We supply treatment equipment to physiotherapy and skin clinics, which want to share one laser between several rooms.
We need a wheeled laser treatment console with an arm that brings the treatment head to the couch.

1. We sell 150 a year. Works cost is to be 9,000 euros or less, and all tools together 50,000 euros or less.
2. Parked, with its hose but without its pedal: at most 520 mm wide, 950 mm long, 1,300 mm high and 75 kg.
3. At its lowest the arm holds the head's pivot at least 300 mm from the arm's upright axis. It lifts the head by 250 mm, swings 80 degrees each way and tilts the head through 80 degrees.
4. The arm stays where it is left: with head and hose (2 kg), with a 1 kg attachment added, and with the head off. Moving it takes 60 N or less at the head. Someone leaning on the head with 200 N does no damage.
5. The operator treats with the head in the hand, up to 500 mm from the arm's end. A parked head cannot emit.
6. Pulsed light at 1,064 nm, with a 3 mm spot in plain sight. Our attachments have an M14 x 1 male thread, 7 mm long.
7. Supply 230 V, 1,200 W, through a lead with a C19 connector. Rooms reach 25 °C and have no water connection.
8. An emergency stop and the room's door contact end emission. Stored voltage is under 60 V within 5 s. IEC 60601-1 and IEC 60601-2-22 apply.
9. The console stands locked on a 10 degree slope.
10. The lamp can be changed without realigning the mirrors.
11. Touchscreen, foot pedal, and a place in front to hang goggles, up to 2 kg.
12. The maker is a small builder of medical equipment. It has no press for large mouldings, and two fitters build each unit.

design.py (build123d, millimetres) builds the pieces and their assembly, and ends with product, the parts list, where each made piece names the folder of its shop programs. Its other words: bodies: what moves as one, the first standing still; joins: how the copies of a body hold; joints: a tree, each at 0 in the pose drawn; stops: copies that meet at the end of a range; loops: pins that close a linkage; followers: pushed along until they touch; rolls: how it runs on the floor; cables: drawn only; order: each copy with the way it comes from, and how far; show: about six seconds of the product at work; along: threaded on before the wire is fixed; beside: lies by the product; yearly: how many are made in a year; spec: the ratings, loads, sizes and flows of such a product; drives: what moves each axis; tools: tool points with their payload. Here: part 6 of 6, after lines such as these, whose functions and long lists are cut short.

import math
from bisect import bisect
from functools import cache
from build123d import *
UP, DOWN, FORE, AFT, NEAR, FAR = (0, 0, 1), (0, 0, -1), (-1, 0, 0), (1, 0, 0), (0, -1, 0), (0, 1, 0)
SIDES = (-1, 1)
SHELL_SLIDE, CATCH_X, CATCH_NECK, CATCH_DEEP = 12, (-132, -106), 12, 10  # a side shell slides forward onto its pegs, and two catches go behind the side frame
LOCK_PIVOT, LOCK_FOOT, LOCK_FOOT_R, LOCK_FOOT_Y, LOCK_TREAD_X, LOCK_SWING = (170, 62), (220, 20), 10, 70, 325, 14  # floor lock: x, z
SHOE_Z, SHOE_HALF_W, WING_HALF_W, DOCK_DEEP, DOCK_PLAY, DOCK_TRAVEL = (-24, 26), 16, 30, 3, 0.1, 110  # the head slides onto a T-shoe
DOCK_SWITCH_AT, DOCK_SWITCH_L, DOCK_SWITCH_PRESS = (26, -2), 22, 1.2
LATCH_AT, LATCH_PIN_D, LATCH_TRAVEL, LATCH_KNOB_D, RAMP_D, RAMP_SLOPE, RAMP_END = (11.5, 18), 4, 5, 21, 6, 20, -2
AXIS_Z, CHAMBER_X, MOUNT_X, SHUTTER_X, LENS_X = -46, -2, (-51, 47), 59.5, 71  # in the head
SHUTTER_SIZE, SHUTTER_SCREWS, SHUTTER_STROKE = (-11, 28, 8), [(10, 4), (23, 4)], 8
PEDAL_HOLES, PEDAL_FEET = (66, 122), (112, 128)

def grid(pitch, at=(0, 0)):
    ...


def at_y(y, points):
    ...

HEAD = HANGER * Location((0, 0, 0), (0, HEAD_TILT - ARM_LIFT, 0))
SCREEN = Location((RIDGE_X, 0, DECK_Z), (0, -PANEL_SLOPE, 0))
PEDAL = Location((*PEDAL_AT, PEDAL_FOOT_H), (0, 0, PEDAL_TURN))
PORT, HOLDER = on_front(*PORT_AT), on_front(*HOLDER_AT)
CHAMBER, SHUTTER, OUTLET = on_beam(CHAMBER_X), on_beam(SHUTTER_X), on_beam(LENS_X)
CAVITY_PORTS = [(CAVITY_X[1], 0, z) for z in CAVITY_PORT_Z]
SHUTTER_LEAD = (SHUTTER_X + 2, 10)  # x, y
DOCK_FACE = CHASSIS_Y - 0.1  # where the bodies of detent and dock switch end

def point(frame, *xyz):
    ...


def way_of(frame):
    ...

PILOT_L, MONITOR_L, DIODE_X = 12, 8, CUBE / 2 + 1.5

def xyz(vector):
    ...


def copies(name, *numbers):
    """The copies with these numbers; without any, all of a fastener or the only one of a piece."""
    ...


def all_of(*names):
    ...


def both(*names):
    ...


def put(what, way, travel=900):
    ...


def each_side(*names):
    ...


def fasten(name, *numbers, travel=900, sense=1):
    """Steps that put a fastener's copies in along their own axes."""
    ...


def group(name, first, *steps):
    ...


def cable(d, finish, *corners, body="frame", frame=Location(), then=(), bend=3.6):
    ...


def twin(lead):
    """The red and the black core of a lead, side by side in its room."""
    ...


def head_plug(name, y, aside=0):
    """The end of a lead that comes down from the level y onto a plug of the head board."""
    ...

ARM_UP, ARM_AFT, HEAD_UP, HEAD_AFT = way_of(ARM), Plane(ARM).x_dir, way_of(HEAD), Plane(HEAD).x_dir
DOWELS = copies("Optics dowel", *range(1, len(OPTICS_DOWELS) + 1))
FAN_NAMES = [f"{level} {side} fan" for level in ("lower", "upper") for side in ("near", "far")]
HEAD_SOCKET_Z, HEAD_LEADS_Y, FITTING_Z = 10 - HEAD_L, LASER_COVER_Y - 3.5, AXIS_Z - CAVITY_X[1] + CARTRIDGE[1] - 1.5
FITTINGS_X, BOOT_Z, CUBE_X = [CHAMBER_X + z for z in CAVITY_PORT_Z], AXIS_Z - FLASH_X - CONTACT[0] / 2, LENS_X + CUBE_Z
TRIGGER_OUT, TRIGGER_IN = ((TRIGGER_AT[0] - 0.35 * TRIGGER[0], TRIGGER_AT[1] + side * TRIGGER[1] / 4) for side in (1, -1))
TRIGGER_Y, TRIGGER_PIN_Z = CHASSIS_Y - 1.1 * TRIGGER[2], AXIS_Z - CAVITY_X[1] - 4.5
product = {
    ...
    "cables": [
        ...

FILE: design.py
        # and the leads of trigger module, shutter, aiming laser, energy monitor and dock switch
        *[core for d, *corners in (
            (2, *at_y(TRIGGER_Y, [TRIGGER_IN]), *at_y(-9, [TRIGGER_IN]), *head_plug("trigger", -9)),
            (2.5, (*SHUTTER_LEAD, AXIS_Z - SHUTTER_SIZE[1]), (*SHUTTER_LEAD, -94), (SHUTTER_LEAD[0], HEAD_LEADS_Y, -94), *head_plug("shutter", HEAD_LEADS_Y)),
            (1.5, (CUBE_X, 0, AXIS_Z - DIODE_X - PILOT_L), (CUBE_X, 0, -72), (CUBE_X - 4, HEAD_LEADS_Y, -72), *head_plug("optics", HEAD_LEADS_Y, 1.3)),
            (1.5, (CUBE_X, 0, AXIS_Z + DIODE_X + MONITOR_L), (CUBE_X, 0, -25.5), (CUBE_X - 12, HEAD_LEADS_Y, -28), *head_plug("optics", HEAD_LEADS_Y, -1.3)),
            (2, *(at_y(y, [DOCK_SWITCH_AT])[0] for y in (DOCK_FACE - DOCK_SWITCH_L, HEAD_LEADS_Y)), *head_plug("dock", HEAD_LEADS_Y)))
          for core in twin(cable(d, "grey plastic", *corners, body="head", frame=HEAD))],
    ],
    # The screws of the arm and the set screws go in with thread lock; those that clamp ABS go in dry.
    "order": [
        {"put": ["Base plate-1"]}, *fasten("Base earth stud", sense=-1), *fasten("Base earth nut"),
        put("Castor bar", DOWN), *fasten("Castor bar screw"),
        put(["Floor lock-1", "Floor lock pedal-1", *both("Floor lock foot")], DOWN), *fasten("Floor lock screw"),
        put(both("Axle block"), UP), *each_side("Stub axle"), *fasten("Axle set screw"),
        put(both("Front upright", "Middle upright", "Rear upright"), UP), *fasten("Base screw"), *fasten("Rear upright screw"), *fasten("Shell peg", travel=100),
        put(copies("Panel standoff", *range(1, 7)), AFT),
        *[put([f"Castor head-{k}", f"Castor fork-{k}", f"Castor wheel-{k}"], DOWN) for k in (1, 2)],
        *each_side("Wheel bearings", "Wheel centre", "Tyre"), *each_side("Axle circlip"), *each_side("Wheel cap"),
        put(copies("Tank stop", 1, 2, 3, 4), UP), *fasten("Tank stop screw"),
        put(["Tank-1", "Tank lid-1"], UP), put(["Level switch-1", "Temperature probe-1", "Tank vent-1"], UP), put(copies("Strap pad", 1, 2, 3, 4), UP), put(both("Tank strap"), UP), *fasten("Strap screw"),
        *[put([f"Pump mount {part}-{k}" for part in ("foot", "rubber", "top")], UP) for k in range(1, 5)], put("Pump", UP), *fasten("Pump nut"),
        put(["Transformer-1", "Water filter-1", "Flow sensor-1"], UP), *fasten("Transformer screw"), *fasten("Filter screw"), *fasten("Flow sensor screw"),
        group("power shelf", "Power shelf", *fasten("Power shelf nut", travel=100), *fasten("Power module nut"), put("Shelf grommet-1", UP), put(copies("Capacitor", 1, 2, 3, 4), UP), put(copies("Capacitor nut", 1, 2, 3, 4), DOWN),
              put(both("Bus bar") + ["Bus link-1"], UP), *fasten("Terminal screw"),
              put(all_of("Capacitor guard", "Charger", "Simmer module", "Pulse switch", "Discharge resistor", "Bank fuse"), UP), *fasten("Guard washer"), *fasten("Guard screw"), *fasten("Power module screw"), *fasten("Charger screw")),
        put("@power shelf", UP),
        group("control shelf", "Control shelf", *fasten("Control shelf nut", travel=100), *fasten("Control module nut"), *fasten("Series switch nut"), *fasten("Board standoff", sense=-1), *fasten("Shelf earth stud", sense=-1), *fasten("Shelf earth nut"), put("Shelf grommet-2", UP),
              put(all_of("Control board", "Power supply", "Mains filter", "Contactor"), UP), *fasten("Board screw"), *fasten("Supply screw"), *fasten("Control module screw"),
              put("Series switch", DOWN), *fasten("Series switch screw")),
        put("@control shelf", UP),
        group("spindle", "Spindle", put("Turret stop pin", FORE), put("Friction ring pin", UP), put(both("Cheek dowel"), NEAR), put("Wave spring", DOWN), put("Friction ring", DOWN), put(["Bearing outer ring-2", "Bearing inner ring-2"], DOWN)),
        group("turret", "Turret housing", put(both("Turret stop"), UP), put("@spindle", UP), put(["Bearing outer ring-1", "Bearing inner ring-1"], DOWN), put("Spindle nut", DOWN), put("Top plate", DOWN), *fasten("Housing screw")),
        put("@turret", UP), *fasten("Top plate screw"),
        *[step for k, side in enumerate(("near", "far")) for step in (
            group(f"{side} frame", f"Side frame-{k + 1}", *fasten("Side frame nut", *range(5 * k + 1, 5 * k + 6)), *fasten("Service cover nut", *range(4 * k + 1, 4 * k + 5))), put(f"@{side} frame", (0, SIDES[k], 0)))],
        *fasten("Shelf screw"), *fasten("Side frame screw"), *each_side("Service cover"), *fasten("Service cover screw"),
        group("deck", "Deck", put("Turret collar", UP), put(copies("Cover block", 5, 6, 7, 8), DOWN), put("Seam seal-1", FORE), put("Seam seal-2", AFT)),
        put("@deck", UP),
        group("screen", "Bezel", put("Screen panel", way_of(SCREEN)), *fasten("Bezel insert"), put(copies("Cover block", 1, 2, 3, 4), -way_of(SCREEN)), put("Screen gasket", -way_of(SCREEN)),
              put(["Display-1", "Display glass-1"], -way_of(SCREEN)), *fasten("Display screw")),
        put("@screen", way_of(SCREEN)), *[step for name in ("Cover block washer", "Cover block screw") for step in fasten(name, 1, 2, 3, 4, 6, 7, 8, 9)],
        group("holder", "Holder bar", put("Holder hook", Plane(HOLDER).y_dir), put("Holder grip", -Plane(HOLDER).x_dir), put("Holder bracket", -way_of(HOLDER)), *fasten("Holder bar screw")),
        group("switches", "Switch pad", put("Stop plate", FORE), put(["Stop body-1", "Stop button-1"], FORE), put("Stop nut", AFT), put("Stop contacts", AFT),
              put(["Key switch-1", "Key-1"], FORE), put("Key switch nut", AFT), put("Key contacts", AFT)),
        group("socket", "Socket boss", put("Pedal socket", FORE), put("Pedal socket nut", AFT)),
        group("front", "Front shell", put("Vent foam", AFT), put("@switches", AFT), put("@socket", FORE), put("Port frame", way_of(PORT)), put("Service port", way_of(PORT)), *fasten("Port screw"),
              put("@holder", way_of(HOLDER)), put("Holder pad", -way_of(HOLDER)), *fasten("Holder screw"), put(all_of("Near skirt block", "Far skirt block"), AFT), put("Lip plate", UP), put(copies("Cover block", 9, 10), AFT), put("Nose", UP)),
        put("@front", FORE), *fasten("Cover block washer", 5, 10), *fasten("Cover block screw", 5, 10), *fasten("Skirt screw"),
        group("rear panel", "Rear panel", *fasten("Inlet nut"), *fasten("Rear cover nut"), *fasten("Earth stud", sense=-1), *fasten("Earth nut"), put("Mains inlet", AFT), *fasten("Inlet screw"), put("Breaker", FORE), *fasten("Breaker screw"),
              put(["Interlock socket-1", *copies("Water coupling", 1, 2, 3)], AFT), put(["Interlock socket nut-1", *copies("Coupling nut", 1, 2, 3)], FORE), put(both("Radiator"), FORE), *fasten("Radiator screw"),
              *[put([f"Fan frame-{k}", f"Fan rotor-{k}"], FORE) for k in range(1, 5)], put(copies("Fan guard", 1, 2, 3, 4), FORE), *fasten("Fan screw")),
        put("@rear panel", AFT), *fasten("Rear panel screw"),
        *[step for k, side in enumerate(("Near", "Far")) for step in (
            group(f"{side} side", f"{side} side shell", put([f"{side} side liner-1", *copies("Side block", *range(4 * k + 1, 4 * k + 5))], (0, -SIDES[k], 0)), put(f"Push sign-{k + 1}", (0, SIDES[k], 0))),
            {"put": [f"@{side} side"], "path": [[SHELL_SLIDE, 0, 0], [0, SIDES[k] * 400, 0]]})],
        put(copies("Side block sleeve", 1, 2, 3, 4), AFT), *fasten("Side shell washer"), *fasten("Side shell screw"),
        put("Rear cover", AFT), *fasten("Rear cover screw"), put("Interlock plug", AFT),
        group("tip", "Tip cap", put("Hose elbow", -ARM_AFT), put("Elbow nut", ARM_AFT), put("Warning lamp", -ARM_AFT), *fasten("Lamp screw")),
        group("beam", "Beam", put(["Knuckle-1", "Spring lug-1", "Hanger blade-1"], -ARM_UP), *fasten("Beam screw"),
              put("Hanger bush", NEAR), *each_side("Friction disc"), put("Beam liner-1", -ARM_AFT), put("Beam liner-2", ARM_AFT), *fasten("Beam earth washer"), *fasten("Beam earth screw"),
              put("@tip", -ARM_AFT), *fasten("Tip cap washer"), *fasten("Tip cap screw"), *fasten("Tip cap nut")),
        *[group(f"{side} cheek", f"Cheek-{k + 1}", put(f"Shoulder bush-{k + 1}", (0, SIDES[k], 0))) for k, side in enumerate(("near", "far"))],
        put("@far cheek", FAR), *fasten("Cheek screw", 5, 6, 7, 8), put("Shoulder pin", FAR), put("@beam", NEAR), put("@near cheek", NEAR), *fasten("Cheek screw", 1, 2, 3, 4),
        # the set screw is run down onto the keyway's floor and backed off a quarter turn; it keeps the pin from turning while the nut is set
        *fasten("Knuckle set screw"), *fasten("Shoulder washer"), *[put(copy, NEAR) for copy in both("Shoulder disc spring")], put("Shoulder nut", NEAR),
        {"put": ["Gas spring rod-1", "Gas spring tube-1"], "path": [[-70, 0, -40], [0, -500, 0]]},
        put("Lug pin", FAR), put("Lug clip", -ARM_UP, 60), put(both("Eye spacer"), AFT), put("Anchor pin", FAR), put("Anchor clip", FORE, 100), *each_side("Buffer sleeve"), *each_side("Buffer screw"),
        group("shoe", "Dock shoe", put(["Hanger pin-1", "Head stop pin-1"], FAR), put("Friction washer-2", NEAR)),
        put("@shoe", FAR), put("Friction washer-1", NEAR), put("Pressure plate", NEAR), *[put(copy, NEAR) for copy in both("Hanger disc spring")], *fasten("Hanger nut"),
        *[group(f"end {k}", f"End plate-{k}", *fasten("Rod seal", k, sense=-1), *fasten("Lamp seal", k, sense=-1), put(f"Chamber gasket-{k}", HEAD_AFT * way)) for k, way in ((1, -1), (2, 1))],
        group("chamber", "Pump chamber", put("Reflector", HEAD_AFT), put(both("Water fitting"), -HEAD_UP), put("Outlet cap", -HEAD_AFT), put("End reflector-2", -HEAD_AFT), put("@end 2", -HEAD_AFT), *fasten("End plate screw", 5, 6, 7, 8),
              put("Rod flow tube", HEAD_AFT), put(["Lamp flow tube-1", "Trigger wire-1"], HEAD_AFT), put("Crossover cap", HEAD_AFT), put("Laser rod", HEAD_AFT), put("End reflector-1", HEAD_AFT), put("@end 1", HEAD_AFT),
              *fasten("End plate screw", 1, 2, 3, 4), put("Flashlamp", HEAD_AFT), put("Lamp contact-1", HEAD_AFT), put("Lamp contact-2", -HEAD_AFT), put("Trigger pin", -HEAD_UP)),
        group("rear mirror", "Mirror mount-1", put("Rear mirror", HEAD_AFT)),
        group("output mirror", "Mirror mount-2", put("Output mirror", -HEAD_AFT)),
        group("lens", "Lens holder", put("Lens", -HEAD_AFT), put("Window", HEAD_AFT), put("Combiner cube", FAR), put("Aiming laser", -HEAD_UP), put("Energy monitor", HEAD_UP)),
        group("flange", "Head flange", put("Head socket", HEAD_UP), *fasten("Socket screw")),
        group("laser", "Head chassis", put(DOWELS, NEAR), put(both("Dock gib"), NEAR), *fasten("Gib screw"), put(all_of("Dock switch", "Dock switch plunger", "Dock switch nut"), NEAR),
              put("@chamber", NEAR), *fasten("Chamber washer"), *fasten("Chamber screw"),
              put("@rear mirror", NEAR), put("@output mirror", NEAR), *fasten("Mount screw"), put(["Shutter-1", "Shutter blade-1"], NEAR), put("@lens", NEAR), *fasten("Optics screw"),
              put("Laser cover", NEAR), *fasten("Laser cover screw"), put("Trigger module", NEAR), *fasten("Trigger screw"),
              put(both("Board spacer"), NEAR), put("Head board", NEAR), *fasten("Head board screw"), *fasten("Head earth screw"), put("@flange", -HEAD_UP), *fasten("Flange screw")),
        put("@laser", -HEAD_UP, DOCK_TRAVEL), put(["Latch body-1", "Latch pin-1"], FAR), put(["Detent body-1", "Detent ball-1"], NEAR),
        put([*both("Casing pillar"), "Near nose spacer-1"], NEAR), put([*both("Casing spacer"), "Far nose spacer-1"], FAR), put("Far head casing", FAR), *fasten("Far casing screw"), *fasten("Far nose screw"),
        put("Near head casing", NEAR), *fasten("Near casing screw"), *fasten("Near nose screw"), put("Distance tip", HEAD_AFT, 40),
        group("near arm cover", "Near arm cover", put("Near arm boss", FAR), *fasten("Arm insert")),
        group("far arm cover", "Far arm cover", put("Far arm boss", NEAR)),
        put("@near arm cover", NEAR), put("@far arm cover", FAR), *fasten("Shoulder cover screw"), *fasten("Arm cover screw"),
        put("Cheek spacer-1", FORE, 60), put("Cheek spacer-2", AFT),
        group("near pedestal", "Near pedestal cover", put("Near pedestal block", FAR), put("Shoulder shroud", FAR), *fasten("Pedestal insert")),
        group("far pedestal", "Far pedestal cover", put("Far pedestal block", NEAR)),
        put("@near pedestal", NEAR), put("@far pedestal", FAR), *fasten("Pedestal screw"),
        group("hose end", "Connector hood", *fasten("Clamp insert"), put("Head plug", HEAD_UP), *fasten("Plug screw"), put("Hose clamp", FAR), *fasten("Clamp screw")),
        put("@hose end", -HEAD_UP), *fasten("Hood screw"),
        group("pedal", "Pedal base", put("Pedal hoop", UP), put(["Foot switch-1", "Treadle-1"], Plane(PEDAL).y_dir), *fasten("Pedal screw"),
              *[{"put": [f"Pedal nut-{k + 1}"], "path": [[0, 0, 9], xyz(Plane(PEDAL).y_dir * 3 * y)]} for k, (_, y) in enumerate(grid(PEDAL_HOLES))], *fasten("Pedal foot", sense=-1)),
        put("@pedal", FORE), put("Pedal plug", FORE, 70),
    ],
    "show": [
        {"move": {"floor lock": LOCK_SWING, "key": -90, **{name: 720 for name in FAN_NAMES}}, "seconds": 0.6},
        {"move": {"shoulder": 26, "head": -30}, "seconds": 1},
        {"move": {"turret": -85}, "seconds": 1.1},
        {"move": {"shoulder": 2, "head": 15}, "seconds": 0.8},
        {"move": {"latch": LATCH_TRAVEL}, "seconds": 0.2},
        {"move": {"dock": DOCK_TRAVEL}, "seconds": 0.6},
        {"move": {"pedal": 3.7, "shutter": SHUTTER_STROKE}, "seconds": 0.2},
        {"light": True, "seconds": 0.7},
        {"move": {"pedal": 0, "shutter": 0}, "seconds": 0.2},
        {"move": {"dock": 0}, "seconds": 0.5},
        {"move": {"latch": 0}, "seconds": 0.2},
        {"move": {"turret": 0, "shoulder": 0, "head": 0}, "seconds": 1},
    ],
    "spec": {"grams": 62000, "volts": 230, "watts": 1200,
             "flows": [{"of": "water", "bar": 2.5, "bore": 4, **{end: xyz(point(HEAD * CHAMBER, x - 3, y, z)) for end, (x, y, z) in zip(("in", "out"), CAVITY_PORTS)}}]},
}
